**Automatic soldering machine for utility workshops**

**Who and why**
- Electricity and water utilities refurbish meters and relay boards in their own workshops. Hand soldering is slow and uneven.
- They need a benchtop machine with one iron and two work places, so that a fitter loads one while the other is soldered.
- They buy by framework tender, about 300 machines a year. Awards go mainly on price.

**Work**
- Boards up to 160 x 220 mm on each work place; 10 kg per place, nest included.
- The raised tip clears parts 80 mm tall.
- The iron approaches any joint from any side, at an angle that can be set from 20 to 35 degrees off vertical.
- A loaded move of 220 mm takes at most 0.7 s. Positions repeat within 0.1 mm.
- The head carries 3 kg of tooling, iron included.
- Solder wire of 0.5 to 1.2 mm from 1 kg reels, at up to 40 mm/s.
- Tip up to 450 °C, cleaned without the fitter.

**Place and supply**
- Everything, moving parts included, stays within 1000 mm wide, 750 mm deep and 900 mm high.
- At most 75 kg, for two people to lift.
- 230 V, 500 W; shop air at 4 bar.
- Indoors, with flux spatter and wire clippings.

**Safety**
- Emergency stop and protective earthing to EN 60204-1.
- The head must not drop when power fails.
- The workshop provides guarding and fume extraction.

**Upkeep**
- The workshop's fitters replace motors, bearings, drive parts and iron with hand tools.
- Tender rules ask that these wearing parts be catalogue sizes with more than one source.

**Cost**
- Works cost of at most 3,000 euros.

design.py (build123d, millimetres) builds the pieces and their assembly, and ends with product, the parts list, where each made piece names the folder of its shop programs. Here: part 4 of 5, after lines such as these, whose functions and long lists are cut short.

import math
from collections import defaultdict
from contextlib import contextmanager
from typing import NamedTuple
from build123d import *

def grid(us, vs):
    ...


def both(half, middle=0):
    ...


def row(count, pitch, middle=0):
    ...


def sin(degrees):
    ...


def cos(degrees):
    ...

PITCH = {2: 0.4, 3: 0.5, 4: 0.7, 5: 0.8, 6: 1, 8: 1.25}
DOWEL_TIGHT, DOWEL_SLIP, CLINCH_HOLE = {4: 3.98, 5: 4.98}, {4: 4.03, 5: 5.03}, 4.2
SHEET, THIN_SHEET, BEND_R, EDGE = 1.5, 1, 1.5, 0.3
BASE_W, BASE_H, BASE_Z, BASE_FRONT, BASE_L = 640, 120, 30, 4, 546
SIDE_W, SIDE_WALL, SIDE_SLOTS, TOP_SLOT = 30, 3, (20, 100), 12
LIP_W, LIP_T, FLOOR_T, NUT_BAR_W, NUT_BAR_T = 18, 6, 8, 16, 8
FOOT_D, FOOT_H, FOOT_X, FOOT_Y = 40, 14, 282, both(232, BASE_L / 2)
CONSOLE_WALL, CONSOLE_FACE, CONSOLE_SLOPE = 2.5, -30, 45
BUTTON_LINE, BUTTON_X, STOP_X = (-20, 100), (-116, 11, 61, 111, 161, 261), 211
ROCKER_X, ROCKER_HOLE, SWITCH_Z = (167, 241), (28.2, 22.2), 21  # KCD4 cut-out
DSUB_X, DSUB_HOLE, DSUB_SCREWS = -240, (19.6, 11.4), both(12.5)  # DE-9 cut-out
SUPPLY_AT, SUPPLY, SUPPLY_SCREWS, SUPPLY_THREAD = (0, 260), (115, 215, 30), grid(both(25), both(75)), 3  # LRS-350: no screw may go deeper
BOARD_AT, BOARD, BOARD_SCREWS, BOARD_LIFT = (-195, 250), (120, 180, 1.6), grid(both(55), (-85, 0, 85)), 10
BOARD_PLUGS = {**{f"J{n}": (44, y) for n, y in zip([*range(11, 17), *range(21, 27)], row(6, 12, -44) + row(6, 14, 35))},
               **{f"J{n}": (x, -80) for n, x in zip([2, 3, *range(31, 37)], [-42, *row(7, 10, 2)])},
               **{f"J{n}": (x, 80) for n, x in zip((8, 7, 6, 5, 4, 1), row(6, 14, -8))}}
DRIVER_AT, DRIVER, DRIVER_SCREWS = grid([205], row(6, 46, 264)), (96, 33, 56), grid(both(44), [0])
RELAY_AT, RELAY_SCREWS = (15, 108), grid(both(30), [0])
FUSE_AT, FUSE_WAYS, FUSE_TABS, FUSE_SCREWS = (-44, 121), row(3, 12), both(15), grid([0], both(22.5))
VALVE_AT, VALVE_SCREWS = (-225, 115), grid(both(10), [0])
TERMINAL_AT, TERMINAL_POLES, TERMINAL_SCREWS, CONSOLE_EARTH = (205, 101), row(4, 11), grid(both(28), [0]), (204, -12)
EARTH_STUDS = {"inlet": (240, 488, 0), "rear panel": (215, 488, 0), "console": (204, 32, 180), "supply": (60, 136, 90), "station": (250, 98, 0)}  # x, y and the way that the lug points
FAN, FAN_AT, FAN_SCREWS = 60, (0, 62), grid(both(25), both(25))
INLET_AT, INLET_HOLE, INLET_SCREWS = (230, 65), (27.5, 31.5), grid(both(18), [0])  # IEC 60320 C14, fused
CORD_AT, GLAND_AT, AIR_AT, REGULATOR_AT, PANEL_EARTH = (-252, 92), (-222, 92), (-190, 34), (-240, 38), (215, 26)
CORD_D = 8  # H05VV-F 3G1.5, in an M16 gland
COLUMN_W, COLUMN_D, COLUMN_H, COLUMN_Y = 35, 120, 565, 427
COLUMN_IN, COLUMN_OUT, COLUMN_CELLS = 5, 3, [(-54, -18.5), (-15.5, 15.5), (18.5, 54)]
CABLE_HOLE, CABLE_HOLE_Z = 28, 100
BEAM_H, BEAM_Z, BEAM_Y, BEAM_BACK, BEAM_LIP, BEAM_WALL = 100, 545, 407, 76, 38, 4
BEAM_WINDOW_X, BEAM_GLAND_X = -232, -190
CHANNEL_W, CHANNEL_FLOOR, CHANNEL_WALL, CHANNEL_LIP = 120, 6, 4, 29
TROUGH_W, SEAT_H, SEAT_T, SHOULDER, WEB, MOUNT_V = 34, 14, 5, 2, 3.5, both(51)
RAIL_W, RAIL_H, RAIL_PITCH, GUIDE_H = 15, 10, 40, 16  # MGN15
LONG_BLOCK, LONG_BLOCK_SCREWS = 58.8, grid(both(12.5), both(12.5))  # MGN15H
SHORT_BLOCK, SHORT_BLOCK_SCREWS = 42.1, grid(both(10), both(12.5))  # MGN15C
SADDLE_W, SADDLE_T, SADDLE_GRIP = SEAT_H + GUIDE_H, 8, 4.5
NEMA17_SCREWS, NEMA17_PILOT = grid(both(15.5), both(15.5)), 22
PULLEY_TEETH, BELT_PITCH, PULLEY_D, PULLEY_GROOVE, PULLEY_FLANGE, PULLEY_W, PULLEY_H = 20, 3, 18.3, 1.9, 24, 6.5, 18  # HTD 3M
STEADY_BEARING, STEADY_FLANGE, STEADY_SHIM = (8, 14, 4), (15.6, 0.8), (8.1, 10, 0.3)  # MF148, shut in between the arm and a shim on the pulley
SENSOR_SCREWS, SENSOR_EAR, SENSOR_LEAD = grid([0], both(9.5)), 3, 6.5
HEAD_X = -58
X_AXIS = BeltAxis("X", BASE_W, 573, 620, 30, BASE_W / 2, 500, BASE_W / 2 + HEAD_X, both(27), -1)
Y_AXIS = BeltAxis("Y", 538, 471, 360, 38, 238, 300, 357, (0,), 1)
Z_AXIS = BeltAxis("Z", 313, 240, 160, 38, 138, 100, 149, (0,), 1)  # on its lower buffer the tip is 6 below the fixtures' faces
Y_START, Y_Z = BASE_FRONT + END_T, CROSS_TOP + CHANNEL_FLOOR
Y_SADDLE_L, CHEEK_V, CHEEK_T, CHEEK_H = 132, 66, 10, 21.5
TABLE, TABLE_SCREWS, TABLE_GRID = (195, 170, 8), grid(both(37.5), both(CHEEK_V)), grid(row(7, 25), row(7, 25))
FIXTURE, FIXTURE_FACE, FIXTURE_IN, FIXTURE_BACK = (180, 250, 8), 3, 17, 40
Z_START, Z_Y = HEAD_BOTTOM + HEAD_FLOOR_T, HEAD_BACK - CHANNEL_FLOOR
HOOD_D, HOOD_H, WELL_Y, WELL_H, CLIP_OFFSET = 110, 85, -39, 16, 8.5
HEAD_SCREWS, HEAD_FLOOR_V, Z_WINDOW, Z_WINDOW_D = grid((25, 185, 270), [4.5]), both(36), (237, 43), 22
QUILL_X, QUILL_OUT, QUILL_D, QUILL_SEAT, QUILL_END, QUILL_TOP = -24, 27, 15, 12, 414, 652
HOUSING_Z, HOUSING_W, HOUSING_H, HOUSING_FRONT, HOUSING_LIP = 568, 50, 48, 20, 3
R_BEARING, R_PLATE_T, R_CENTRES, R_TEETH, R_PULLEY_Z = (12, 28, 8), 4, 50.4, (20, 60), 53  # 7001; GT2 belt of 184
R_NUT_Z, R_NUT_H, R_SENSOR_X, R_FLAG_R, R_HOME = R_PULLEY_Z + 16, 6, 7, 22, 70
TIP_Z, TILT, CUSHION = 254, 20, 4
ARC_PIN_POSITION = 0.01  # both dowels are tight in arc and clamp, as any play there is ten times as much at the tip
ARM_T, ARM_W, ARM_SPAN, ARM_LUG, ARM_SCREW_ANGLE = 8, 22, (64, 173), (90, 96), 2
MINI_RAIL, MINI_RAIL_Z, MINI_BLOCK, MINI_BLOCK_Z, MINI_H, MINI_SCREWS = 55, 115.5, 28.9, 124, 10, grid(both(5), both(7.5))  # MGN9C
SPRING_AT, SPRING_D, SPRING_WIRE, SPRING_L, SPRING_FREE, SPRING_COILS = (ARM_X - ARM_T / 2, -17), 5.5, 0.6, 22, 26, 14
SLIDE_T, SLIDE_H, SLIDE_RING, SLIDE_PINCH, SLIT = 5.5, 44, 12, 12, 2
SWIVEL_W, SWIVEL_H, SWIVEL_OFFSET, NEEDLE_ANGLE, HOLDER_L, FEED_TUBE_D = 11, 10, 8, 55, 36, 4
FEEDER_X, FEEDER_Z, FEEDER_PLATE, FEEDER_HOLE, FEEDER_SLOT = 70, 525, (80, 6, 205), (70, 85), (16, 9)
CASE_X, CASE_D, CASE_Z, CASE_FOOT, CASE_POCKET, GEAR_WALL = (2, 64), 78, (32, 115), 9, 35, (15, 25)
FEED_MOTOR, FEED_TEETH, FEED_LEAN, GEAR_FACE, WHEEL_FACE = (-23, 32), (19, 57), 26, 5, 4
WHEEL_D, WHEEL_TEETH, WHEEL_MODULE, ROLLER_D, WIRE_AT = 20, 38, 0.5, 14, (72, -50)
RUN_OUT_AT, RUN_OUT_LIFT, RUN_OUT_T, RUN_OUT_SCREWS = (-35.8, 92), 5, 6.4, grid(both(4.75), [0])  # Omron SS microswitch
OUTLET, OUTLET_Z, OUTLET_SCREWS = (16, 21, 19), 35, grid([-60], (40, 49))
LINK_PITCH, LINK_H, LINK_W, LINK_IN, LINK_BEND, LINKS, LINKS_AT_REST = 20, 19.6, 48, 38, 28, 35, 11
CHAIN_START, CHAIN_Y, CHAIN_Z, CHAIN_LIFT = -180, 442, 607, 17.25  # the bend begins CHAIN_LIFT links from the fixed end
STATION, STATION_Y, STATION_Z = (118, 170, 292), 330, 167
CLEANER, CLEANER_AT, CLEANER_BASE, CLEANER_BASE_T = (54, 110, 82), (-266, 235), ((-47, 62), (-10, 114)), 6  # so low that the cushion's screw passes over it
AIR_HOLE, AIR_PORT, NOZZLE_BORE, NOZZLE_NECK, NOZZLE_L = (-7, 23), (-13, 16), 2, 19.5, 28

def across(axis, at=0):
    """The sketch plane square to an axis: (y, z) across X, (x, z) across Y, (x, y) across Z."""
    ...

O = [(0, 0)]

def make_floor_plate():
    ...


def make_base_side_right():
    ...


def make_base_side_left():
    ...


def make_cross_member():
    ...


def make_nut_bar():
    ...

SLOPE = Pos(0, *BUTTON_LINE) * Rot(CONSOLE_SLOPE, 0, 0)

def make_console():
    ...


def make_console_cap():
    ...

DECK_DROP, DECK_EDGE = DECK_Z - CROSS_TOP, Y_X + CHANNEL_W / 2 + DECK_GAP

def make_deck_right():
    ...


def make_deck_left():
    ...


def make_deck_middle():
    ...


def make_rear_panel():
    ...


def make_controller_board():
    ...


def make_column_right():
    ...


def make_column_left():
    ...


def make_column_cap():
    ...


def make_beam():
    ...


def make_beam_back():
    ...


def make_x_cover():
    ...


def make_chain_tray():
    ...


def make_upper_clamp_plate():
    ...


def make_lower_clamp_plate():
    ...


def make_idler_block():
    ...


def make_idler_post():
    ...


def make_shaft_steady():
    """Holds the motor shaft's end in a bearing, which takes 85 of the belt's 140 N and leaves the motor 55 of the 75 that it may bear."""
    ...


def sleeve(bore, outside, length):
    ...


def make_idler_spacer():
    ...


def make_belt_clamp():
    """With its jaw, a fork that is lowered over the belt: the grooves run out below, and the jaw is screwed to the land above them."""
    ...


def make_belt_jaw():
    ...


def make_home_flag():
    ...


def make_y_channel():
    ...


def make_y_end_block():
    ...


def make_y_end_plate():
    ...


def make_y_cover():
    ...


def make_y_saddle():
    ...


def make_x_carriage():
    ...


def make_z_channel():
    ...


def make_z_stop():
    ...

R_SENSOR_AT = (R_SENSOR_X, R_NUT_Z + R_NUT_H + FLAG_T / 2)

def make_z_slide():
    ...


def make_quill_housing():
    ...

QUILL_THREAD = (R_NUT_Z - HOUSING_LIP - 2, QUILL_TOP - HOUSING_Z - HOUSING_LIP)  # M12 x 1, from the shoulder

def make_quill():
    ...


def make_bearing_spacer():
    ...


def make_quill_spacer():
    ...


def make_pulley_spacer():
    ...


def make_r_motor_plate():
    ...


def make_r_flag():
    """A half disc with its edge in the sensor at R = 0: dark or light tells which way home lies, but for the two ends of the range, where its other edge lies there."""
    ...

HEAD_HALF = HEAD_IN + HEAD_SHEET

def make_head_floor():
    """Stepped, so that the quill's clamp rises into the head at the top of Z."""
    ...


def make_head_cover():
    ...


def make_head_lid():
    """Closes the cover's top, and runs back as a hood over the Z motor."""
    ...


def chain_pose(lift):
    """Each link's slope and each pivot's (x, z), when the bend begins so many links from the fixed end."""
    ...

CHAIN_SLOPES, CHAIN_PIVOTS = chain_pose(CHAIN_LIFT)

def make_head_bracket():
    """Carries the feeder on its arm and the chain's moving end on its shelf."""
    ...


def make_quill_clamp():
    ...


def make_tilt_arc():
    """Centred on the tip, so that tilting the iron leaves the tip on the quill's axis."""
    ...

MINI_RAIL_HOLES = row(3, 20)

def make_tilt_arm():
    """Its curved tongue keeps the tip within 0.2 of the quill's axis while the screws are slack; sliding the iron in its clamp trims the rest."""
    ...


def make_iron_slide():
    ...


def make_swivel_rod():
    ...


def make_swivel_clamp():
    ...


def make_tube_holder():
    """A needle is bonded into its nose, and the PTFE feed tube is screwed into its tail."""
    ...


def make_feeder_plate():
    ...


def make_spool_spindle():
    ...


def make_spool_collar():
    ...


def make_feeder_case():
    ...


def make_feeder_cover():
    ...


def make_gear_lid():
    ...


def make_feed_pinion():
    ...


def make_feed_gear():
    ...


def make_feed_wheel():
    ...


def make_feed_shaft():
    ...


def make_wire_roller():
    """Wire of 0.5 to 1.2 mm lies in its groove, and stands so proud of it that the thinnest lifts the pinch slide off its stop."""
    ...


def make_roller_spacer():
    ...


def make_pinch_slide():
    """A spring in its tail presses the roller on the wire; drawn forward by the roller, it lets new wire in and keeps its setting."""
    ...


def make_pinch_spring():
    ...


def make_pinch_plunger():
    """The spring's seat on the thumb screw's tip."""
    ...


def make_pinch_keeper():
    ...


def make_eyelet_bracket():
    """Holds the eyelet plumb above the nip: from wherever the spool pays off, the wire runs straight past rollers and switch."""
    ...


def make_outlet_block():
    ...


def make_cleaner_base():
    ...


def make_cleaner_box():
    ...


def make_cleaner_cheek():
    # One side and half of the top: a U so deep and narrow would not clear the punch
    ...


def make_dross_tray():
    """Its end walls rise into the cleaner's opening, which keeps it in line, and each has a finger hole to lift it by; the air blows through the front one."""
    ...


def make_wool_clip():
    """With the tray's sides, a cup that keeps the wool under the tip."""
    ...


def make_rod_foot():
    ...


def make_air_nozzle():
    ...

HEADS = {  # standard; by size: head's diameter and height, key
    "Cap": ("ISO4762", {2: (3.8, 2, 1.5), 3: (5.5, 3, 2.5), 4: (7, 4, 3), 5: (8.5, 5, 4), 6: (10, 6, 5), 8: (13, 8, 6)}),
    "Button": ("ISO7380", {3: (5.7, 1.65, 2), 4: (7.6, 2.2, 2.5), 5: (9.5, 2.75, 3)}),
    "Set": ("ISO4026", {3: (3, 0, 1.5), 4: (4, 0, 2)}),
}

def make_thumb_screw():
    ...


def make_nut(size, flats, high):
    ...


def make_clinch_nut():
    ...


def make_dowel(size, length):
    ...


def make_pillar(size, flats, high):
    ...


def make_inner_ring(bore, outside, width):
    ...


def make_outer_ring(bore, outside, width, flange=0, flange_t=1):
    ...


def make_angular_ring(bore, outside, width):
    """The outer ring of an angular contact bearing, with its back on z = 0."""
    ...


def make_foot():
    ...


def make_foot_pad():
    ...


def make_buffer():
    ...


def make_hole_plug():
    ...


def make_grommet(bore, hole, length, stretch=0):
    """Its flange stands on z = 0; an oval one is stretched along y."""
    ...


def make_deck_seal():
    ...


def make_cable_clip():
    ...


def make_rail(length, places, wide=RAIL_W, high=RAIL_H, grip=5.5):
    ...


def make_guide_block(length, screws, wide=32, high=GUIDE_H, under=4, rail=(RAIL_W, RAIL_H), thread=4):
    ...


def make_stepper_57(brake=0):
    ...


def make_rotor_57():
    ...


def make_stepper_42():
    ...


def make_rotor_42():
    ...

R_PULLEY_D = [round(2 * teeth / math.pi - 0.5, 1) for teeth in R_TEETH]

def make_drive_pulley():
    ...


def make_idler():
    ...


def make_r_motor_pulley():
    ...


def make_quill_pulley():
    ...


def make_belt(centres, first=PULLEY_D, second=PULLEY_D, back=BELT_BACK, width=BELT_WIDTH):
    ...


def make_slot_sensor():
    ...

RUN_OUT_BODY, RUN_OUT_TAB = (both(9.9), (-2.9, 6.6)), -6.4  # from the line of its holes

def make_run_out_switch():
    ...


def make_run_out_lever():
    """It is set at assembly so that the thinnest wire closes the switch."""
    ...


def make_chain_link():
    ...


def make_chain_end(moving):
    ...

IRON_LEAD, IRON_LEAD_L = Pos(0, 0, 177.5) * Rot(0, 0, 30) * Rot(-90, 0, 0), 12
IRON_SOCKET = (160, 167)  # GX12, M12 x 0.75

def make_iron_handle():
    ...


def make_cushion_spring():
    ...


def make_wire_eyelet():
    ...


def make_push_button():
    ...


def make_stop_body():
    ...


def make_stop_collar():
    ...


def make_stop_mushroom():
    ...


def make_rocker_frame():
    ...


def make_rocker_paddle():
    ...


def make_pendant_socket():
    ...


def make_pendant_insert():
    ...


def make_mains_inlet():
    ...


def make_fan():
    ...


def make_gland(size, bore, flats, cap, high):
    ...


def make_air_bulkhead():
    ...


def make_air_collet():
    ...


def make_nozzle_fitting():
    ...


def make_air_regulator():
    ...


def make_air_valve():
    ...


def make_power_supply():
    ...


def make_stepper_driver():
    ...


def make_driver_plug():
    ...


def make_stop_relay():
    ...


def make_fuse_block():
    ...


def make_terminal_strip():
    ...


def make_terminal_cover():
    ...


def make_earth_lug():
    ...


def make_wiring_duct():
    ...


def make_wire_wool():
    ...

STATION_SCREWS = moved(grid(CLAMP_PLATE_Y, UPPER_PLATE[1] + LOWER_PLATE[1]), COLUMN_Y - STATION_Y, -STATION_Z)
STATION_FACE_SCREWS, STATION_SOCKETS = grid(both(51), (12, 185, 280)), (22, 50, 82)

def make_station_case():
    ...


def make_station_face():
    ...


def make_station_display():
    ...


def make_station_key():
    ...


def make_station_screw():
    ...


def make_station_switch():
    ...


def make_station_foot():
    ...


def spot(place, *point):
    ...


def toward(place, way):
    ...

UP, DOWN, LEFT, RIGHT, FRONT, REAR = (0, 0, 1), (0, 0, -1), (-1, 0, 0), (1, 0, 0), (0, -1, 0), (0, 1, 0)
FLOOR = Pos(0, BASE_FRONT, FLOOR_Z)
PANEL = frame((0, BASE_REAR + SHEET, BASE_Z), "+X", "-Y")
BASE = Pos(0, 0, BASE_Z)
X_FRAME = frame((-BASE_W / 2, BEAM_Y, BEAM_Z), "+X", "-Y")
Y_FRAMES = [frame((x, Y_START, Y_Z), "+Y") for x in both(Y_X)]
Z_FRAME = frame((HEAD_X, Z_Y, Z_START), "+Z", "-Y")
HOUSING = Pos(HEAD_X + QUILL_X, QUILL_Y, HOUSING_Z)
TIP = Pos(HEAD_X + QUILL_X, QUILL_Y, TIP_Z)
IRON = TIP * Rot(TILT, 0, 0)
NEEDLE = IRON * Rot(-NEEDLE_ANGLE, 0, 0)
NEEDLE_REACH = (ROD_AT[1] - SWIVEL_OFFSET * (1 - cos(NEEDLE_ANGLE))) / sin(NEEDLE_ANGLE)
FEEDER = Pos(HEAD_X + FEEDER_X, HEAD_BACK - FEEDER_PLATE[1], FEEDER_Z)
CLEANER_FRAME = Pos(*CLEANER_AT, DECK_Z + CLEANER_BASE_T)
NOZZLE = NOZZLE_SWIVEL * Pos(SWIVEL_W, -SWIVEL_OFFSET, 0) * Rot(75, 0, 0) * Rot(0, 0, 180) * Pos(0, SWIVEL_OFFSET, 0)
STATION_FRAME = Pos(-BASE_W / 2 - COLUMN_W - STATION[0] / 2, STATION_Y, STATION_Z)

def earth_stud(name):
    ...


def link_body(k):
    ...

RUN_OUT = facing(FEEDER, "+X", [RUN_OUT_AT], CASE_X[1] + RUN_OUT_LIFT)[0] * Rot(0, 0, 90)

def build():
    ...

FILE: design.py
# ---------------------------------------------------------------- Cables and tubes
# Leads are drawn through grommets, glands and chain with bare crimped ends; their plugs' housings are clicked or screwed on afterwards.


def bends(body, d, *corners):
    """Points along straight runs between the corners, each corner rounded to three and a half diameters."""
    points = [Vector(c) for c in corners]
    ways = [(b - a).normalized() for a, b in zip(points, points[1:])]
    wish = [0, *(3.5 * d * math.tan(math.radians(a.get_angle(b)) / 2) for a, b in zip(ways, ways[1:])), 0]
    room = [min(1, ((b - a).length - 0.2) / max(u + v, 0.1)) for a, b, u, v in zip(points, points[1:], wish, wish[1:])]
    through = [[body, points[0], ways[0]]]
    for k in range(1, len(points) - 1):
        cut = wish[k] * min(room[k - 1], room[k])
        through += [[body, points[k] - ways[k - 1] * cut, ways[k - 1]], [body, points[k] + ways[k] * cut, ways[k]]]
    through.append([body, points[-1], ways[-1]])
    return [p for p, q in zip(through, through[1:] + [None]) if q is None or (q[1] - p[1]).length > 1]


def cable(d, *stretches, finish="black rubber"):
    return {"d": d, "finish": finish, "through": [point for stretch in stretches for point in stretch]}


def lead(d, *corners, finish="black rubber"):
    return cable(d, bends("frame", d, *corners), finish=finish)


def above(point, z):
    return (point.X, point.Y, z)


def plug(name):
    return spot(FLOOR * Pos(*BOARD_AT), *BOARD_PLUGS[name], BOARD_LIFT + BOARD[2])


def driver_pin(k, x):
    return spot(FLOOR * Pos(*DRIVER_AT[k]), x, -6, DRIVER[2])


def from_driver(k, y, z):
    """Over the row of drivers to the rear of the base, where the cable turns left."""
    pin, lane = driver_pin(k, 26), 274 - 8 * k
    return [pin, above(pin, 128), (lane, pin.Y + 34, 128), (lane, y, z)] if k < 5 else [pin, above(pin, 124), (lane, y, z)]


def from_board(name, lane, y, z):
    """Into the left duct, and along it to the rear."""
    pin = plug(name)
    return [pin, above(pin, 78), (lane, pin.Y, 78), (lane, pin.Y + 30, 56), (lane, 385, 56), (lane, y, z)]


def up_the_column(side, out):
    y, x = COLUMN_Y + side, -BASE_W / 2 - 21 + out
    return [(x, y, CABLE_HOLE_Z + out), (x, y, BEAM_Z - out)]


def to_the_head(d, start, lane, *head):
    """From inside the beam up through its window, and link by link through the chain."""
    y, (end_x, end_z) = CHAIN_Y + lane, CHAIN_PIVOTS[-1]
    rise = bends("frame", d, *start, (BEAM_WINDOW_X, y, start[-1][2]), (BEAM_WINDOW_X, y, CHAIN_Z), (CHAIN_START, y, CHAIN_Z))
    links = [[link_body(k), (x + LINK_PITCH / 2 * cos(a), y, z + LINK_PITCH / 2 * sin(a)), (cos(a), 0, sin(a))] for k, (a, (x, z)) in enumerate(zip(CHAIN_SLOPES, CHAIN_PIVOTS)) if k >= LINKS_AT_REST - 1]
    return rise + links + bends("carriage", d, (end_x - 10, y, end_z), (head[0][0], y, end_z), *head)


def head_cables():
    def motor(k, side):
        return from_driver(k, COLUMN_Y + side, CABLE_HOLE_Z + 3) + up_the_column(side, 3) + [(-300, COLUMN_Y + side, BEAM_Z - 3)]

    def signal(name, lane, side):
        return from_board(name, lane, COLUMN_Y + side, CABLE_HOLE_Z - 3) + up_the_column(side, -3) + [(-300, COLUMN_Y + side, BEAM_Z + 3)]

    z, slot, flank = CHAIN_PIVOTS[-1][1], spot(FEEDER, FEEDER_HOLE[0], 0, FEEDER_HOLE[1]), HEAD_X - HEAD_HALF - 3.5
    x_motor, x_hole = spot(X_FRAME, X_AXIS.motor - 30, 0, -55.5), spot(X_FRAME, X_AXIS.lead, 0, 0)
    z_motor, z_hole, window = spot(Z_FRAME, Z_AXIS.motor - 30, 0, -55.5), spot(Z_FRAME, Z_AXIS.lead, 0, 4), spot(Z_FRAME, *Z_WINDOW, 0)
    r_motor, r_sensor = spot(HOUSING, R_CENTRES + 27, 0, 3), spot(HOUSING, R_SENSOR_X, QUILL_OUT - 2, R_SENSOR_AT[1] + 12.5)
    feed_motor, run_out = spot(FEEDER, GEAR_WALL[1] + 43.5, FEED_MOTOR[0] - 3, FEED_MOTOR[1] - 31), spot(RUN_OUT, 0, RUN_OUT_TAB, RUN_OUT_T / 2)
    hang = spot(FEEDER, FEEDER_PLATE[0] - 3.5, -2.5, -16)  # the feed motor's lead hangs in a loop under the plate's corner
    socket, gland = spot(STATION_FRAME, 0, STATION[1] + 10, STATION_SOCKETS[2]), (BEAM_GLAND_X, 528, BEAM_Z - 20)
    slack = [["frame", socket, REAR], ["frame", (-375, 545, 238), (1, 0, -0.15)], ["frame", (-281, 530, 246), (1, -0.1, 0.6)], ["frame", (-213, 528, 327), (0.45, 0, 1)]]
    clips, elbow = Z_Y - HEAD_SCREWS[0][1] - CLIP_OFFSET, IRON * IRON_LEAD
    loop = [["slide", spot(TIP, -30, 88, 170), (0.1, 0.3, -1)], ["slide", spot(TIP, -27, 68, 118), FRONT], ["slide", spot(TIP, -27, 38, 158), (0, -0.45, 1)],  # slack for Z and R
            ["quill", spot(TIP, -25, 10, 182), (0, -1, 0.3)], ["iron", spot(elbow, 0, 0, 44), (0.3, -1, -0.1)], ["iron", spot(elbow, 0, 0, IRON_LEAD_L), toward(elbow, "-Z")]]
    return [
        lead(6, *motor(2, -3.2), (-250, 424, 520), (150, 424, 520), (210, x_motor.Y, BEAM_Z), x_motor),
        lead(3, *signal("J23", -100, -8), (x_hole.X, 424, BEAM_Z), x_hole),
        cable(6, to_the_head(6, motor(3, 3.2), 9.5, (-110, z_motor.Y, z), (HEAD_X, z_motor.Y, z), z_motor)),
        cable(3, to_the_head(3, [plug("J5"), above(plug("J5"), 97), (plug("J5").X, COLUMN_Y + 8, 97), *up_the_column(8, -3), (-300, COLUMN_Y + 8, BEAM_Z + 3)], 4.5,
                             (-90, CHAIN_Y + 4.5, 716), (HEAD_X, CHAIN_Y + 4.5, 716), (HEAD_X, CHAIN_Y + 4.5, z_motor.Z + 3))),
        cable(3, to_the_head(3, signal("J24", -96, -4), -11.5, (-88, 376, z_hole.Z), (HEAD_X, 376, z_hole.Z), z_hole, spot(Z_FRAME, Z_AXIS.sensor + 3, 0, 4))),
        cable(5, to_the_head(5, motor(4, 8.8), 0, (window.X - 3, 395, window.Z), (window.X - 3, 285, window.Z), (window.X - 3, 285, 750)),
              [["carriage", (HEAD_X, 285, 780), RIGHT]], bends("slide", 5, above(r_motor, HOUSING_Z + 98), r_motor)),
        cable(3, to_the_head(3, signal("J25", -92, 4), -8, (window.X + 3, 395, window.Z), (window.X + 3, 300, window.Z), (window.X + 3, 300, 745)),
              [["carriage", (window.X + 18, 300, 765), RIGHT]], bends("slide", 3, above(r_sensor, HOUSING_Z + 113), r_sensor)),
        cable(4, to_the_head(4, motor(5, -8.8), -16, (-78, 386, z), (-10, 386, z), (slot.X, 386, slot.Z - 3), slot + (0, -18, -3), hang + (0, -15, 72), hang + (0, 0, 30), hang, above(feed_motor, hang.Z), feed_motor)),
        cable(3, to_the_head(3, signal("J26", -88, 0), -4.5, (-84, 381, z + 5), (-10, 381, z + 5), slot + (0, 30, 3), slot + (0, -6, 3), run_out)),
        cable(5, slack, to_the_head(5, [(*gland[:2], 470), gland, (BEAM_GLAND_X, CHAIN_Y + 15.5, BEAM_Z - 20)], 15.5, (flank, clips, z + 20), (flank, clips, 500)), loop),
    ]


def base_cables():
    supply = [spot(FLOOR * Pos(*SUPPLY_AT), x, -SUPPLY[1] / 2 + 8, 17) for x in row(9, 9.5)]  # +V three times, -V three times, earth, N, L
    relay = [spot(FLOOR * Pos(*RELAY_AT), x, y, 35) for x, y in grid(row(3, 15), both(8))]  # coil, both poles in, both poles out
    fused, unfused = ([spot(FLOOR * Pos(*FUSE_AT), x, y, 20) for x in FUSE_WAYS] for y in FUSE_TABS)  # board, drivers 1 to 3, drivers 4 to 6
    front, rear = ([spot(FLOOR * Pos(*TERMINAL_AT), x, y, 13.5) for x in TERMINAL_POLES] for y in both(7))  # heater N, heater L, N, L
    inlet, lug = spot(PANEL, *INLET_AT, 28), {name: spot(earth_stud(name), 0, 11, 4.7) for name in EARTH_STUDS}
    panel_lug, console_lug = spot(PANEL * Pos(*PANEL_EARTH), 0, 11, SHEET + 1.5), spot(BASE * Pos(*CONSOLE_EARTH), 0, 11, CONSOLE_WALL + 1.5)
    glands, sockets = [spot(PANEL, *at, 0) for at in (CORD_AT, GLAND_AT)], [spot(STATION_FRAME, 0, STATION[1] + 10, z) for z in STATION_SOCKETS[:2]]
    red, black, grey, live, neutral, earth = (f"{colour} rubber" for colour in ("red", "black", "grey", "brown", "blue", "green"))

    def core(colour, start, z, *rest):
        """1.5 mm2, up from one terminal and down on another."""
        return lead(2.6, start, above(start, z), *rest[:-1], above(rest[-1], z), rest[-1], finish=colour)

    def tab(k, dx, dz):
        return Vector(ROCKER_X[k] + dx, CONSOLE_FACE + 26, BASE_Z + SWITCH_Z + dz)

    def rocker(colour, start, z, pin):
        return lead(2.6, start, start + (0, 24, 0), (pin.X, 58, z), pin - (0, 18, 0), pin, finish=colour)

    def to_station(k):
        g, s = glands[k], sockets[k]
        return [(g.X, 490, 66), (g.X, 515, g.Z), (g.X, 612, g.Z), (s.X, 575, s.Z), s]

    def pair(*corners):
        return [lead(1.6, *[Vector(c) + (dx, 0, dx * (0 < k < len(corners) - 1)) for k, c in enumerate(corners)], finish=colour) for dx, colour in zip(both(1.25), (red, black))]

    def button(name, x, depth, lane):
        pin, tail = plug(name), BASE * SLOPE * Pos(x, 0, 0)
        return pair(pin, above(pin, 76), (pin.X, 44 - lane, 76 - lane), spot(tail, 0, 0, -72 + lane), spot(tail, 0, 0, -depth))

    def output(name, z, *end):
        return pair(plug(name), above(plug(name), z), *end)

    def to_terminals(name, lane, z, ends):
        return [lead(1.6, pin := plug(name) + (dx, 0, 0), above(pin, z + dx), (lane, 352, z + dx), (lane, end.Y + 22, z + dx), above(end, z + dx), end, finish=colour)
                for dx, colour, end in zip(both(1.25), (red, black), ends)]

    sheath = Vector(268, 170, 60)  # where the temperature controller's three-core cord begins
    leads = [lead(CORD_D, sheath, (sheath.X, 455, 52), (glands[0].X, 455, 60), *to_station(0))]
    leads += [lead(2.6, rear[k], out := rear[k] + (0, reach, 0), out + (10, 0, 10), (sheath.X, out.Y, 68), sheath - (0, 14, 0), sheath, finish=colour) for colour, k, reach in ((neutral, 0, 21), (live, 1, 18))]
    for pole, (colour, side) in enumerate(((neutral, -1), (live, 1))):
        pin, lane, dz = inlet + (7 * side, 0, 3), 278 + 1.5 * side, 5 * side
        leads += [lead(2.6, pin, (pin.X, 503 + 2 * side, pin.Z), (lane - 16, 494 + 2 * side, 58), (lane, 474 + side, 58), (lane, 60, 58), tab(1, 5, dz) + (0, 24, 0), tab(1, 5, dz), finish=colour),
                  rocker(colour, tab(1, -5, dz), 74, front[2 + pole] + (1.4, 0, 0)), rocker(colour, tab(0, 5, dz), 78.5 + 1.5 * side, front[2 + pole] - (1.4, 0, 0)), rocker(colour, tab(0, -5, dz), 72, front[pole]),
                  lead(2.6, rear[2 + pole], out := rear[2 + pole] + (0, 14, 0), above(out, z := 90 + 2 * side), (110, out.Y, z), above(supply[7 + pole], z), supply[7 + pole], finish=colour)]
    for group, first in enumerate((0, 3)):
        leads += [core(red, fused[1 + group], 98, relay[2 + group]), core(red, relay[4 + group], 118, driver_pin(first, 5.5)), core(black, supply[4 + group], 121, driver_pin(first, 10.5))]
        leads += [core(colour, driver_pin(k, x), 116, driver_pin(k + 1, x)) for colour, x in ((red, 5.5), (black, 10.5)) for k in (first, first + 1)]
    leads += [core(red, supply[k], 82, end) for k, end in enumerate(unfused)]
    leads += [
        lead(2.6, inlet + (0, 0, 7), inlet + (0, -16, 7), above(lug["inlet"], 66), lug["inlet"], finish=earth),
        lead(2.6, panel_lug, above(lug["rear panel"], panel_lug.Z), lug["rear panel"], finish=earth),
        lead(2.6, lug["station"], lug["station"] + (0, 18, 6), sheath - (0, 14, 0), sheath, finish=earth),
        core(earth, console_lug, 62, lug["console"]),
        core(earth, lug["supply"], 76, supply[6]),
        *to_terminals("J1", -64, 102, (fused[0], supply[3])), *to_terminals("J4", -70, 107, relay[1::-1]),
        *output("J6", 92, above(valve := spot(FLOOR * Pos(*VALVE_AT), 31, 0, 26), 92), valve),
        *output("J7", 74, (plug("J7").X, 410, 74), (-20, 410, 74), (-20, 500, 67), spot(PANEL, -16, FAN_AT[1] - 27, SHEET + 15)),
        lead(4, plug("J8"), above(plug("J8"), 76), (glands[1].X, 380, 66), *to_station(1)),
        *[wire for k, x in enumerate(BUTTON_X) for wire in button(f"J{31 + k}", x, 26, 3 * k)], *button("J3", STOP_X, 40, 18),
        lead(4, plug("J2"), above(plug("J2"), 77), (DSUB_X, 70, 77), (DSUB_X, 15, BASE_Z + SWITCH_Z), (DSUB_X, CONSOLE_FACE + 12, BASE_Z + SWITCH_Z), finish=grey),
    ]
    for k in range(6):
        pin, end = plug(f"J{11 + k}"), driver_pin(k, -26)
        leads.append(lead(3, pin, above(pin, 113), (-60, pin.Y, 113), (100, end.Y, 113), above(end, 113), end, finish=grey))
    for k, place in enumerate(Y_FRAMES):
        motor, hole = spot(place, Y_AXIS.motor, -30, -55.5), spot(place, Y_AXIS.lead, 0, 4)
        pin, lane = driver_pin(k, 26), 86 + 10 * k
        leads.append(lead(6, pin, above(pin, 124), (195, pin.Y + 26, 112), (140, pin.Y + 29, 104), (lane, pin.Y + 40, 78), (lane, pin.Y + 90, 56), (lane, 415 - 8 * k, 60), (motor.X + 30, 440, 66), (motor.X + 30, motor.Y, motor.Z), motor))
        leads.append(lead(3, *from_board(f"J{21 + k}", -108 + 4 * k, 408, 84), (hole.X, 408, 112), above(hole, 112), hole, spot(place, Y_AXIS.sensor + 3, 0, 4), finish=grey))
    return leads


def tubes():
    clear = "#e4e2d8 plastic"
    inlet, regulator, valve = spot(PANEL, *AIR_AT, 8), spot(PANEL, *REGULATOR_AT, SHEET + 20), spot(FLOOR, *VALVE_AT, 10)
    hole, port, outlet = spot(CLEANER_FRAME, *AIR_HOLE, AIR_PORT[1]), spot(CLEANER_FRAME, AIR_PORT[0], 0, AIR_PORT[1]), spot(FEEDER, *WIRE_AT, OUTLET_Z + OUTLET[2] - HOLDER_L)
    return [
        lead(4, inlet, (inlet.X, regulator.Y - 2, inlet.Z), regulator + (22, 0, 0), finish=clear),
        lead(4, regulator - (22, 0, 0), (-278, regulator.Y, regulator.Z), (-278, valve.Y, valve.Z), valve - (27, 0, 0), finish=clear),
        lead(4, valve + (0, 22, 0), valve + (0, 37, 0), (-268, valve.Y + 37, valve.Z), (-262, hole.Y - 58, 66), (-245, hole.Y - 23, 72), (-250, hole.Y, 100), above(hole, 120), hole, port + (0, 8, 0), finish=clear),
        cable(4, [["frame", port - (0, 9, 0), FRONT], ["frame", port + (12, -50, 24), (0, -0.6, 1)], ["frame", port + (2, -66, 56), (-0.35, 0, 1)], ["frame", spot(NOZZLE, 0, 0, 31), toward(NOZZLE, "-Z")]], finish=clear),
        cable(4, [["carriage", outlet, DOWN], ["carriage", outlet + (12, -46, -74), (0, -0.7, -1)], ["slide", spot(TIP, 143, -81, 127), (-1, 0.2, -0.6)], ["slide", spot(TIP, 86, -21, 117), (-0.5, 1, 0)],
                  ["slide", spot(TIP, 40, 66, 114), (-1, 0.6, -0.1)],
                  ["iron", spot(NEEDLE, 0, 0, NEEDLE_REACH + HOLDER_L - 13), toward(NEEDLE, "-Z")]], finish="white plastic"),  # the solder wire's PTFE tube
    ]


# ---------------------------------------------------------------- Show


def traverse(start, end, seconds, **others):
    first, last = (CHAIN_LIFT + x / (2 * LINK_PITCH) for x in (start, end))
    turns = [k - shift for k in range(LINKS) for shift in (0, 180 / LINK_BEND) if min(first, last) < k - shift < max(first, last)]
    moves, done = [], 0
    for lift in sorted(turns, reverse=last < first) + [last]:
        (slopes, pivots), share = chain_pose(lift), (lift - first) / (last - first)
        bends = {link_body(k): round(slopes[k] - slopes[k - 1] - CHAIN_SLOPES[k] + CHAIN_SLOPES[k - 1], 3) for k in range(LINKS_AT_REST + 1, LINKS - 4)}
        rest = {joint: round(a + (z - a) * share, 2) for joint, (a, z) in others.items()}
        moves.append({"move": {"X": round(pivots[-1][0] - CHAIN_PIVOTS[-1][0], 3), **rest, **bends}, "seconds": round(seconds * (share - done), 4), "steady": True})
        done = share
    return moves


def show():
    touch = Y_Z + SADDLE_W + CHEEK_H + TABLE[2] + FIXTURE[2] + FIXTURE_FACE + 0.5 - TIP_Z
    land = [{"move": {"Z": touch}, "seconds": 0.25}, {"move": {"Z": round(touch - CUSHION / 2 * cos(TILT), 2), "cushion": CUSHION / 2}, "seconds": 0.1}]
    return [{"move": {"Y1": -100, "Y2": -250, "Z": -25}, "seconds": 0.8}, *land, {"move": {"feed": 90}, "seconds": 0.4}, {"move": {"Z": -10, "cushion": 0}, "seconds": 0.3},
            *traverse(0, 220, 0.8, Y1=(-100, -260), Y2=(-250, -110), R=(0, 150)),
            *land, {"move": {"Y2": -60, "feed": 290}, "seconds": 0.8}, {"move": {"Z": 22, "cushion": 0}, "seconds": 0.4},
            *traverse(220, -176, 1.1, Y1=(-260, 0), Y2=(-60, -250), R=(150, 0)),
            {"move": {"Z": -42}, "seconds": 0.35}, {"move": {"Z": 22}, "seconds": 0.35},
            *traverse(-176, 0, 0.7, Y2=(-250, 0), Z=(22, 0))]


# ---------------------------------------------------------------- Parts list

ALU, PROFILE, PLATE, STEEL, STAINLESS = "aluminium 6061-T6", "aluminium 6063-T6", "aluminium 5052-H32", "steel DC01", "stainless steel 303"
SILVER, GREY, BLACK = "anodised aluminium", "#c9ccd2 paint", "#26272b paint"
MADE = {  # (material, finish): pieces
    (PROFILE, SILVER): ["Base side left", "Base side right", "Cross member", "Console", "Column left", "Column right", "Beam", "X cover", "Y channel", "Y cover", "Z channel"],
    (ALU, SILVER): ["Shaft steady", "Belt clamp", "Y end block", "Y saddle", "Table", "X carriage", "Z slide", "Z stop", "Quill housing", "Quill clamp", "Tilt arc", "Tilt arm", "Iron slide", "Needle arm", "Swivel clamp",
                    "Spool spindle", "Spool collar", "Feeder case", "Outlet block", "Rod foot"],
    (ALU, "aluminium"): ["Pulley spacer"],
    (PLATE, "aluminium"): ["Floor plate", "R motor plate"],
    (PLATE, SILVER): ["Console cap", "Column cap", "Upper clamp plate", "Lower clamp plate", "Fixture face", "Head floor", "Feeder plate", "Cleaner base"],
    (PLATE, "#55565e paint"): ["Y end plate"],
    (STEEL, GREY): ["Deck left", "Deck right", "Deck middle", "Beam back", "Chain tray", "Head cover", "Head lid", "Feeder cover", "Gear lid"],
    (STEEL, "zinc steel"): ["Rear panel"],
    ("mild steel S235", GREY): ["Head bracket"],
    (STEEL, BLACK): ["Cleaner box", "Cleaner cheek"],
    ("mild steel S235", "zinc steel"): ["Nut bar", "Idler block", "Arc nut"],
    ("stainless steel 304", "stainless steel"): ["Belt jaw", "Home flag", "R flag", "Dross tray", "Wool clip", "Cushion spring", "Pinch spring", "Pinch keeper", "Eyelet bracket"],
    (STAINLESS, "stainless steel"): ["Idler post", "Idler spacer", "Swivel rod", "Tube holder", "Feed shaft", "Wire roller", "Roller spacer", "Pinch plunger", "Bearing spacer", "Quill spacer"],
    ("brass C360", "brass"): ["Feed gear", "Air nozzle", "Pinch slide"],
    ("alloy steel 42CrMo4", "chrome"): ["Quill"],
    ("steel C45", "blackened steel"): ["Feed pinion"],
    ("stainless steel 420", "stainless steel"): ["Feed wheel"],
    ("phenolic laminate", "#2b2b2e plastic"): ["Fixture"],
    ("FR4", "green plastic"): ["Controller board"],
}


def female(size, points, start, end, axis="Z", pitch=None):
    return [{"male": False, "d": size, "pitch": pitch or PITCH[size], "from": across(axis, start).from_local_coords(p), "to": across(axis, end).from_local_coords(p)} for p in points]


def male(size, start, end, pitch=None):
    return [{**female(size, O, start, end, pitch=pitch)[0], "male": True}]


BOUGHT = {  # unit: its pieces, as (name, material, finish, grams, threads)
    "levelling foot M8, 40 mm": [("Foot", "steel", "chrome", 110, male(8, 46, 20)), ("Foot pad", "rubber", "black rubber", None, [])],
    "rubber buffer 15 x 10 with M4 x 10 stud": [("Buffer", "rubber", "black rubber", 5, male(4, 0, -10))],
    "hole plug 14": [("Hole plug", "LDPE", "black plastic", None, [])],
    **{f"rubber cable {unit}": [(name, "rubber", "black rubber", None, [])] for name, unit in (
        ("Grommet 4", "grommet 4 x 6.5"), ("Grommet 6", "grommet 6 x 10"), ("Grommet 11", "grommet 11 x 22"), ("Grommet 25", "grommet 25 x 28"), ("Oval grommet", "grommet, oval, 16 x 9"), ("Cable sleeve", "grommet 25 x 28, 35 long"))},
    "P-clip for 5 mm cable": [("Cable clip", "PA6", "black plastic", None, [])],
    "self-adhesive closed-cell EPDM foam tape 10 x 1.5": [("Deck seal", "foam", "black rubber", None, [])],
    **{f"toothed lock washer DIN 6797 for M{size}": [(f"Toothed washer M{size}", "steel", "zinc steel", None, [])] for size in (3, 4)},
    "hexagon pillar M3 x 10": [("Board pillar", "brass", "brass", None, male(3, 0, -6) + female(3, O, 10, 2))],
    "hexagon pillar M4 x 26": [("Deck pillar", "brass", "brass", None, male(4, 0, -6) + female(4, O, 26, 18))],
    "knurled screw M3 x 16": [("Thumb screw", "stainless steel", "stainless steel", None, male(3, 0, -16))],
    "panel nut M12 x 1.5": [("Panel nut M12", "brass", "chrome", None, female(12, O, 0, 3, pitch=1.5))],
    "panel nut M16 x 1": [("Panel nut M16", "brass", "chrome", None, female(16, O, 0, 3, pitch=1))],
    "gland nut M16 x 1.5": [("Gland nut M16", "brass", "chrome", None, female(16, O, 0, 3, pitch=1.5))],
    "panel nut M22 x 1": [("Panel nut M22", "PA6", "black plastic", None, female(22, O, 0, 4, pitch=1))],
    "linear guide MGN15C, 620 long, two blocks": [("X rail", "steel", "steel", 655, []), ("X block", "steel", "steel", 59, female(3, SHORT_BLOCK_SCREWS, GUIDE_H, GUIDE_H - 4))],
    "linear guide MGN15H, 360 long": [("Y rail", "steel", "steel", 380, []), ("Y block", "steel", "steel", 92, female(3, LONG_BLOCK_SCREWS, GUIDE_H, GUIDE_H - 4))],
    "linear guide MGN15H, 160 long": [("Z rail", "steel", "steel", 170, []), ("Z block", "steel", "steel", 92, female(3, LONG_BLOCK_SCREWS, GUIDE_H, GUIDE_H - 4))],
    "linear guide MGN9C, 55 long": [("Iron rail", "steel", "steel", 21, []), ("Iron block", "steel", "steel", 16, female(3, MINI_SCREWS, MINI_H, MINI_H - 3))],
    "stepper motor NEMA 23, 57 x 56, shaft 8 x 35, 1.3 N m, 3 A": [("Stepper 57", "steel", "black paint", 520, []), ("Rotor 57", "steel", "steel", 200, [])],
    "stepper motor NEMA 23, 57 x 56, shaft 8 x 35, 1.3 N m, 3 A, with 24 V power-off brake of 1.1 N m": [("Brake stepper 57", "steel", "black paint", 900, []), ("Brake rotor 57", "steel", "steel", 200, [])],
    "stepper motor NEMA 17, 42 x 48, 0.45 N m, 1.5 A": [("Stepper 42", "steel", "black paint", 280, female(3, NEMA17_SCREWS, 0, -5)), ("Rotor 42", "steel", "steel", 80, [])],
    "timing pulley HTD 3M, 20 teeth, bore 8": [("Drive pulley", "aluminium", "aluminium", None, female(4, [(0, 3.5)], -9, -3.5, "Y"))],
    "toothed idler pulley HTD 3M, 20 teeth, bored for two 686": [("Idler", "aluminium", "aluminium", None, [])],
    "timing pulley GT2, 20 teeth, bore 5": [("R motor pulley", "aluminium", "aluminium", None, female(3, [(0, 3.5)], -7, -2, "Y"))],
    "timing pulley GT2, 60 teeth, bore 12": [("Quill pulley", "aluminium", "aluminium", None, female(4, [(0, 3.5)], -11.5, -5.5, "Y"))],
    **{f"timing belt HTD {2 * a.centres + PULLEY_TEETH * BELT_PITCH}-3M-15": [(f"{a.name} belt", "rubber", "black rubber", None, [])] for a in (X_AXIS, Y_AXIS, Z_AXIS)},
    "timing belt 184-GT2-6": [("R belt", "rubber", "black rubber", None, [])],
    "flanged ball bearing F686ZZ": [("Inner ring F686", "steel", "steel", None, []), ("Outer ring F686", "steel", "steel", None, [])],
    "flanged ball bearing MF148ZZ, 8 x 14 x 4": [("Inner ring MF148", "steel", "steel", None, []), ("Outer ring MF148", "steel", "steel", None, [])],
    "shim washer 8 x 10 x 0.3": [("Shaft shim", "stainless steel", "stainless steel", None, [])],
    "angular contact ball bearing 7001AC-2RZ, of a matched DB pair with 40 N preload": [("Inner ring 7001", "steel", "steel", None, []), ("Outer ring 7001", "steel", "steel", None, [])],
    "cable chain 15 x 38, R 41": [(name, "PA6", "#303034 plastic", None, []) for name in ("Chain link", "Chain fixed end", "Chain moving end")],
    "induction soldering iron 36 V 150 W with thermocouple and GX12 socket": [
        ("Iron handle", "aluminium", "aluminium", 40, male(12, *IRON_SOCKET, 0.75)), ("Iron barrel", "stainless steel", "stainless steel", 25, []),
        ("Iron sleeve", "stainless steel", "#8a7468 paint", 10, []), ("Iron tip", "copper", "steel", None, [])],
    "keyed angled plug GX12, 5 pins, 5 A, with coupling nut": [("Iron plug", "zinc", "chrome", None, female(12, O, *IRON_SOCKET, pitch=0.75))],
    "ceramic wire eyelet, bore 1.5": [("Wire eyelet", "ceramic", "white plastic", None, [])],
    "stainless needle tube 2.1 x 1.5, 36 long": [("Wire needle", "stainless steel", "stainless steel", None, [])],
    "stainless needle tube 2.1 x 1.5, 15 long": [("Inlet needle", "stainless steel", "stainless steel", None, [])],
    "metal push button 16 mm, 24 V 2 A": [("Push button", "stainless steel", "stainless steel", 15, male(16, 0, -16, 1))],
    "emergency stop button 22 mm, latching, 2 NC, 24 V 3 A": [("Stop body", "PA6", "black plastic", 20, male(22, 0, -18, 1)), ("Stop collar", "PA6", "#f2c230 plastic", None, []),
                                                             ("Stop mushroom", "PA6", "#ee2a2a plastic", None, [])],
    "rocker switch KCD4, 2 poles, 250 V 16 A": [("Rocker frame", "PA6", "black plastic", None, []), ("Green paddle", "PC", "#0b8a5c plastic", None, []), ("Red paddle", "PC", "#d8141c plastic", None, [])],
    "D-sub socket DE-9": [("Pendant socket", "steel", "zinc steel", 8, []), ("Pendant insert", "PBT", "#1b55a0 plastic", None, [])],
    "mains inlet IEC C14 with T 4 A fuse, 250 V": [("Mains inlet", "PA6", "black plastic", None, [])],
    "slotted optical sensor OPB991T, 5 V, with leads": [("Slot sensor", "PC", "black plastic", None, [])],
    "microswitch SS-01GL2-E with roller lever, 0.08 N, gold contacts, 30 V 0.1 A": [("Run-out switch", "PBT", "black plastic", None, []), ("Run-out lever", "stainless steel", "stainless steel", None, [])],
    "spacer sleeve 2.2 x 4, 5 long": [("Switch spacer", "aluminium", "aluminium", None, [])],
    "fan 60 x 15, 24 V 2 W": [("Fan", "PBT", "black plastic", 35, [])],
    "push-in bulkhead fitting for 4 mm air tube": [("Air bulkhead", "brass", "chrome", None, male(12, 0, -8, 1.5)), ("Air collet", "acetal", "#4a5fd0 plastic", None, [])],
    "push-in fitting M5 for 4 mm air tube": [("Nozzle fitting", "brass", "#4a5fd0 plastic", None, male(5, 0, -4))],
    "miniature air regulator, 0.05 to 0.7 MPa": [("Air regulator", "aluminium", "black plastic", 70, male(16, 0, 9, 1))],
    "solenoid air valve 2/2, 24 V 3 W": [("Air valve", "aluminium", "aluminium", 90, [])],
    "power supply LRS-350-24, 230 V to 24 V 14.6 A 350 W": [("Power supply", "aluminium", "aluminium", 760, female(4, SUPPLY_SCREWS, 0, SUPPLY_THREAD))],
    "stepper driver TB6600, 24 V, 4 A peak": [("Stepper driver", "aluminium", "black paint", 200, []), ("Driver plug", "PA6", "green plastic", None, [])],
    "relay, 24 V coil, 2 poles 30 A": [("Stop relay", "PBT", "black plastic", 86, [])],
    "fuse block, 3 ways, with 5 x 20 fuses T 2 A, T 8 A and T 5 A": [("Fuse block", "PA6", "black plastic", 25, [])],
    "terminal strip, 4 poles, 250 V 15 A, with clip-on cover": [("Terminal strip", "PA6", "black plastic", 30, []), ("Terminal cover", "PC", "clear", None, [])],
    "ring terminal M4, earth": [("Earth lug", "copper", "zinc steel", None, [])],
    "slotted wiring duct 50 x 25": [("Wiring duct", "PVC", "#9fb0b8 plastic", None, [])],
    "brass wool tip cleaner": [("Wire wool", "brass", "brass", 16, [])],
    "soldering temperature controller 230 V 150 W, with fuse and over-temperature cut-out": [
        ("Station case", "steel", "#ececec paint", 3700, female(4, STATION_SCREWS, STATION[0] / 2, STATION[0] / 2 - 8, "X")), ("Station face", "aluminium", "#1e1e21 paint", None, []),
        ("Station display", "glass", "#8fb4d6 plastic", None, []), ("Station key", "ABS", "#ecd92e plastic", None, []), ("Station switch", "PC", "#e8403c plastic", None, []),
        ("Station screw", "steel", "blackened steel", None, []), ("Station foot", "rubber", "black rubber", None, [])],
}
STANDARD = {"Nut M3": "ISO4032 M3", "Nut M4": "ISO4032 M4", "Nut M8": "ISO4032 M8", "Locknut": "ISO4035 M12x1", "Washer M3": "ISO7089 M3", "Clinch nut": "CLINCH M3",
            "Gland": "GLAND M12", "Cord gland": "GLAND M16", **{f"Dowel {size}": f"ISO2338 {size}" for size in ("4x10", "4x20", "5x10", "5x24")},
            **{f"{ring} ring {size}": f"BEARING {size}" for ring in ("Inner", "Outer") for size in (686, 623)}}


def dowel_pair(axis, pins, seat, end):
    """The holes of the arc's two dowels, reamed one after the other in one set-up; they and the seat between them are the datums."""
    face = across(axis, seat).from_local_coords((Vector(pins[0]) + Vector(pins[1])) / 2)
    bores = [across(axis, (seat + end) / 2).from_local_coords(pin) for pin in pins]
    return {"datums": [face, *bores], "features": [{"at": bore, "d": DOWEL_TIGHT[4], "size": "H7", "position": ARC_PIN_POSITION} for bore in bores]}

def parts_list(names):
    pieces = {name: {"folder": name.lower().replace(" ", "_"), "material": material, "finish": finish} for (material, finish), made in MADE.items() for name in made}
    for unit, parts in BOUGHT.items():
        for name, material, finish, grams, threads in parts:
            pieces[name] = {"bought": unit, "material": material, "finish": finish, **({"grams": grams} if grams else {}), **({"threads": threads} if threads else {})}
    pieces["Iron slide"]["threads"] = female(3, [SPRING_AT], 0, SLIDE_RING) + female(3, [(SLIDE_PINCH, SLIDE_RING / 2)], SLIT / 2, ARM_W / 2, "Y")
    pieces["Floor plate"]["threads"] = female(8, grid(both(FOOT_X), FOOT_Y), 0, FLOOR_T)
    pieces["Quill"]["threads"] = male(QUILL_SEAT, *QUILL_THREAD, 1)
    pieces |= {name: {"bought": standard} for name, standard in STANDARD.items()}
    return pieces | {name: {"bought": f"{HEADS[name.split()[0]][0]} {name.split()[-1]}", "finish": "stainless steel"} for name in names if name not in pieces}


if __name__ == "__main__":
    bench = build()

    def copies(piece, shape):
        return [place * shape for place in bench.places[piece]]

    assembly = Compound(children=[
        *copies("Floor plate", make_floor_plate()),  # Floor plate
        *copies("Base side left", make_base_side_left()),  # Base side left
        *copies("Base side right", make_base_side_right()),  # Base side right
        *copies("Cable sleeve", make_grommet(25, CABLE_HOLE, SIDE_W + COLUMN_IN)),  # Cable sleeve
        *copies("Foot", make_foot()),  # Foot
        *copies("Foot pad", make_foot_pad()),  # Foot pad
        *copies("Nut M8", make_nut(8, 13, 6.8)),  # Nut M8
        *copies("Cross member", make_cross_member()),  # Cross member
        *copies("Deck pillar", make_pillar(4, 7, DECK_DROP - SHEET)),  # Deck pillar
        *copies("Power supply", make_power_supply()),  # Power supply
        *copies("Board pillar", make_pillar(3, 5.5, BOARD_LIFT)),  # Board pillar
        *copies("Controller board", make_controller_board()),  # Controller board
        *copies("Stepper driver", make_stepper_driver()),  # Stepper driver
        *copies("Driver plug", make_driver_plug()),  # Driver plug
        *copies("Stop relay", make_stop_relay()),  # Stop relay
        *copies("Air valve", make_air_valve()),  # Air valve
        *copies("Terminal strip", make_terminal_strip()),  # Terminal strip
        *copies("Terminal cover", make_terminal_cover()),  # Terminal cover
        *copies("Fuse block", make_fuse_block()),  # Fuse block
        *copies("Wiring duct", make_wiring_duct()),  # Wiring duct
        *copies("Toothed washer M4", sleeve(4.3, 8, 0.5)),  # Toothed washer M4
        *copies("Earth lug", make_earth_lug()),  # Earth lug
        *copies("Y channel", make_y_channel()),  # Y channel
        *copies("Y rail", make_rail(Y_AXIS.rail, Y_AXIS.rail_holes)),  # Y rail
        *copies("Y block", make_guide_block(LONG_BLOCK, LONG_BLOCK_SCREWS)),  # Y block
        *copies("Slot sensor", make_slot_sensor()),  # Slot sensor
        *copies("Grommet 4", make_grommet(4, SENSOR_LEAD, CHANNEL_FLOOR)),  # Grommet 4
        *copies("Stepper 57", make_stepper_57()),  # Stepper 57
        *copies("Rotor 57", make_rotor_57()),  # Rotor 57
        *copies("Drive pulley", make_drive_pulley()),  # Drive pulley
        *copies("Idler block", make_idler_block()),  # Idler block
        *copies("Idler post", make_idler_post()),  # Idler post
        *copies("Idler", make_idler()),  # Idler
        *copies("Inner ring 686", make_inner_ring(6, 13, 5)),  # Inner ring 686
        *copies("Outer ring 686", make_outer_ring(6, 13, 5)),  # Outer ring 686
        *copies("Idler spacer", make_idler_spacer()),  # Idler spacer
        *copies("Y belt", make_belt(Y_AXIS.centres)),  # Y belt
        *copies("Shaft steady", make_shaft_steady()),  # Shaft steady
        *copies("Inner ring MF148", make_inner_ring(*STEADY_BEARING)),  # Inner ring MF148
        *copies("Outer ring MF148", make_outer_ring(*STEADY_BEARING, *STEADY_FLANGE)),  # Outer ring MF148
        *copies("Shaft shim", sleeve(*STEADY_SHIM)),  # Shaft shim
        *copies("Belt clamp", make_belt_clamp()),  # Belt clamp
        *copies("Belt jaw", make_belt_jaw()),  # Belt jaw
        *copies("Home flag", make_home_flag()),  # Home flag
        *copies("Y saddle", make_y_saddle()),  # Y saddle
        *copies("Dowel 4x10", make_dowel(4, 10)),  # Dowel 4x10
        *copies("Dowel 5x10", make_dowel(5, 10)),  # Dowel 5x10
        *copies("Dowel 5x24", make_dowel(5, 24)),  # Dowel 5x24
        *copies("Y end block", make_y_end_block()),  # Y end block
        *copies("Buffer", make_buffer()),  # Buffer
        *copies("Y end plate", make_y_end_plate()),  # Y end plate
        *copies("Y cover", make_y_cover()),  # Y cover
        *copies("Deck seal", make_deck_seal()),  # Deck seal
        *copies("Console", make_console()),  # Console
        *copies("Push button", make_push_button()),  # Push button
        *copies("Panel nut M16", make_nut(16, 19, 3)),  # Panel nut M16
        *copies("Stop body", make_stop_body()),  # Stop body
        *copies("Stop collar", make_stop_collar()),  # Stop collar
        *copies("Stop mushroom", make_stop_mushroom()),  # Stop mushroom
        *copies("Panel nut M22", make_nut(22, 26, 4)),  # Panel nut M22
        *copies("Rocker frame", make_rocker_frame()),  # Rocker frame
        *copies("Green paddle", make_rocker_paddle()),  # Green paddle
        *copies("Red paddle", make_rocker_paddle()),  # Red paddle
        *copies("Pendant socket", make_pendant_socket()),  # Pendant socket
        *copies("Pendant insert", make_pendant_insert()),  # Pendant insert
        *copies("Nut M3", make_nut(3, 5.5, 2.4)),  # Nut M3
        *copies("Nut M4", make_nut(4, 7, 3.2)),  # Nut M4
        *copies("Console cap", make_console_cap()),  # Console cap
        *copies("Nut bar", make_nut_bar()),  # Nut bar
        *copies("Deck left", make_deck_left()),  # Deck left
        *copies("Toothed washer M3", sleeve(3.2, 6, 0.5)),  # Toothed washer M3
        *copies("Deck right", make_deck_right()),  # Deck right
        *copies("Deck middle", make_deck_middle()),  # Deck middle
        *copies("Rear panel", make_rear_panel()),  # Rear panel
        *copies("Fan", make_fan()),  # Fan
        *copies("Mains inlet", make_mains_inlet()),  # Mains inlet
        *copies("Gland", make_gland(12, 7, 15, 16.8, 22)),  # Gland
        *copies("Cord gland", make_gland(16, 10, 19, 21.3, 25)),  # Cord gland
        *copies("Gland nut M16", make_nut(16, 19, 3)),  # Gland nut M16
        *copies("Panel nut M12", make_nut(12, 15, 3)),  # Panel nut M12
        *copies("Air bulkhead", make_air_bulkhead()),  # Air bulkhead
        *copies("Air collet", make_air_collet()),  # Air collet
        *copies("Air regulator", make_air_regulator()),  # Air regulator
        *copies("Column left", make_column_left()),  # Column left
        *copies("Hole plug", make_hole_plug()),  # Hole plug
        *copies("Column right", make_column_right()),  # Column right
        *copies("Grommet 25", make_grommet(25, CABLE_HOLE, COLUMN_IN)),  # Grommet 25
        *copies("Beam", make_beam()),  # Beam
        *copies("X rail", make_rail(X_AXIS.rail, X_AXIS.rail_holes)),  # X rail
        *copies("X block", make_guide_block(SHORT_BLOCK, SHORT_BLOCK_SCREWS)),  # X block
        *copies("X belt", make_belt(X_AXIS.centres)),  # X belt
        *copies("X carriage", make_x_carriage()),  # X carriage
        *copies("Column cap", make_column_cap()),  # Column cap
        *copies("X cover", make_x_cover()),  # X cover
        *copies("Beam back", make_beam_back()),  # Beam back
        *copies("Chain tray", make_chain_tray()),  # Chain tray
        *copies("Station case", make_station_case()),  # Station case
        *copies("Station face", make_station_face()),  # Station face
        *copies("Station display", make_station_display()),  # Station display
        *copies("Station key", make_station_key()),  # Station key
        *copies("Station switch", make_station_switch()),  # Station switch
        *copies("Station screw", make_station_screw()),  # Station screw
        *copies("Station foot", make_station_foot()),  # Station foot
        *copies("Upper clamp plate", make_upper_clamp_plate()),  # Upper clamp plate
        *copies("Lower clamp plate", make_lower_clamp_plate()),  # Lower clamp plate
        *copies("Cleaner base", make_cleaner_base()),  # Cleaner base
        *copies("Cleaner box", make_cleaner_box()),  # Cleaner box
        *copies("Clinch nut", make_clinch_nut()),  # Clinch nut
        *copies("Grommet 6", make_grommet(6, 10, CLEANER_BASE_T + 2 * SHEET)),  # Grommet 6
        *copies("Rod foot", make_rod_foot()),  # Rod foot
        *copies("Cleaner cheek", make_cleaner_cheek()),  # Cleaner cheek
        *copies("Dross tray", make_dross_tray()),  # Dross tray
        *copies("Wool clip", make_wool_clip()),  # Wool clip
        *copies("Wire wool", make_wire_wool()),  # Wire wool
        *copies("Swivel rod", make_swivel_rod()),  # Swivel rod
        *copies("Swivel clamp", make_swivel_clamp()),  # Swivel clamp
        *copies("Air nozzle", make_air_nozzle()),  # Air nozzle
        *copies("Nozzle fitting", make_nozzle_fitting()),  # Nozzle fitting
        *copies("Z channel", make_z_channel()),  # Z channel
        *copies("Grommet 11", make_grommet(11.5, Z_WINDOW_D, CHANNEL_FLOOR + SEAT_H)),  # Grommet 11
        *copies("Z rail", make_rail(Z_AXIS.rail, Z_AXIS.rail_holes)),  # Z rail
        *copies("Z block", make_guide_block(LONG_BLOCK, LONG_BLOCK_SCREWS)),  # Z block
        *copies("Brake stepper 57", make_stepper_57(38)),  # Brake stepper 57
        *copies("Brake rotor 57", make_rotor_57()),  # Brake rotor 57
        *copies("Z belt", make_belt(Z_AXIS.centres)),  # Z belt
        *copies("Z slide", make_z_slide()),  # Z slide
        *copies("Z stop", make_z_stop()),  # Z stop
        *copies("Head bracket", make_head_bracket()),  # Head bracket
        *copies("Quill housing", make_quill_housing()),  # Quill housing
        *copies("Inner ring 7001", make_inner_ring(*R_BEARING)),  # Inner ring 7001
        *copies("Outer ring 7001", make_angular_ring(*R_BEARING)),  # Outer ring 7001
        *copies("Bearing spacer", make_bearing_spacer()),  # Bearing spacer
        *copies("Quill spacer", make_quill_spacer()),  # Quill spacer
        *copies("R motor plate", make_r_motor_plate()),  # R motor plate
        *copies("Stepper 42", make_stepper_42()),  # Stepper 42
        *copies("Rotor 42", make_rotor_42()),  # Rotor 42
        *copies("R motor pulley", make_r_motor_pulley()),  # R motor pulley
        *copies("Quill", make_quill()),  # Quill
        *copies("Pulley spacer", make_pulley_spacer()),  # Pulley spacer
        *copies("Quill pulley", make_quill_pulley()),  # Quill pulley
        *copies("Locknut", make_nut(12, 18, R_NUT_H)),  # Locknut
        *copies("R flag", make_r_flag()),  # R flag
        *copies("R belt", make_belt(R_CENTRES, *R_PULLEY_D[::-1], 0.65, 6)),  # R belt
        *copies("Head floor", make_head_floor()),  # Head floor
        *copies("Chain fixed end", make_chain_end(False)),  # Chain fixed end
        *copies("Chain moving end", make_chain_end(True)),  # Chain moving end
        *copies("Chain link", make_chain_link()),  # Chain link
        *copies("Head cover", make_head_cover()),  # Head cover
        *copies("Head lid", make_head_lid()),  # Head lid
        *copies("Cable clip", make_cable_clip()),  # Cable clip
        *copies("Feeder case", make_feeder_case()),  # Feeder case
        *copies("Inner ring F686", make_inner_ring(6, 13, 5)),  # Inner ring F686
        *copies("Outer ring F686", make_outer_ring(6, 13, 5, 15)),  # Outer ring F686
        *copies("Feed pinion", make_feed_pinion()),  # Feed pinion
        *copies("Feed shaft", make_feed_shaft()),  # Feed shaft
        *copies("Feed gear", make_feed_gear()),  # Feed gear
        *copies("Feed wheel", make_feed_wheel()),  # Feed wheel
        *copies("Gear lid", make_gear_lid()),  # Gear lid
        *copies("Feeder cover", make_feeder_cover()),  # Feeder cover
        *copies("Pinch slide", make_pinch_slide()),  # Pinch slide
        *copies("Pinch spring", make_pinch_spring()),  # Pinch spring
        *copies("Pinch plunger", make_pinch_plunger()),  # Pinch plunger
        *copies("Pinch keeper", make_pinch_keeper()),  # Pinch keeper
        *copies("Switch spacer", sleeve(2.2, 4, RUN_OUT_LIFT)),  # Switch spacer
        *copies("Run-out switch", make_run_out_switch()),  # Run-out switch
        *copies("Run-out lever", make_run_out_lever()),  # Run-out lever
        *copies("Eyelet bracket", make_eyelet_bracket()),  # Eyelet bracket
        *copies("Wire eyelet", make_wire_eyelet()),  # Wire eyelet
        *copies("Thumb screw", make_thumb_screw()),  # Thumb screw
        *copies("Roller spacer", make_roller_spacer()),  # Roller spacer
        *copies("Wire roller", make_wire_roller()),  # Wire roller
        *copies("Inner ring 623", make_inner_ring(3, 10, 4)),  # Inner ring 623
        *copies("Outer ring 623", make_outer_ring(3, 10, 4)),  # Outer ring 623
        *copies("Outlet block", make_outlet_block()),  # Outlet block
        *copies("Tube holder", make_tube_holder()),  # Tube holder
        *copies("Inlet needle", sleeve(1.5, 2.1, 15)),  # Inlet needle
        *copies("Feeder plate", make_feeder_plate()),  # Feeder plate
        *copies("Oval grommet", make_grommet(7, FEEDER_SLOT[1], FEEDER_PLATE[1], FEEDER_SLOT[0] - FEEDER_SLOT[1])),  # Oval grommet
        *copies("Spool spindle", make_spool_spindle()),  # Spool spindle
        *copies("Spool collar", make_spool_collar()),  # Spool collar
        *copies("Quill clamp", make_quill_clamp()),  # Quill clamp
        *copies("Tilt arc", make_tilt_arc()),  # Tilt arc
        *copies("Tilt arm", make_tilt_arm()),  # Tilt arm
        *copies("Iron rail", make_rail(MINI_RAIL, MINI_RAIL_HOLES, 9, 6.5, 3)),  # Iron rail
        *copies("Iron block", make_guide_block(MINI_BLOCK, MINI_SCREWS, 20, MINI_H, 2, (9, 6.5), 3)),  # Iron block
        *copies("Iron slide", make_iron_slide()),  # Iron slide
        *copies("Washer M3", sleeve(3.2, 7, 0.5)),  # Washer M3
        *copies("Cushion spring", make_cushion_spring()),  # Cushion spring
        *copies("Iron handle", make_iron_handle()),  # Iron handle
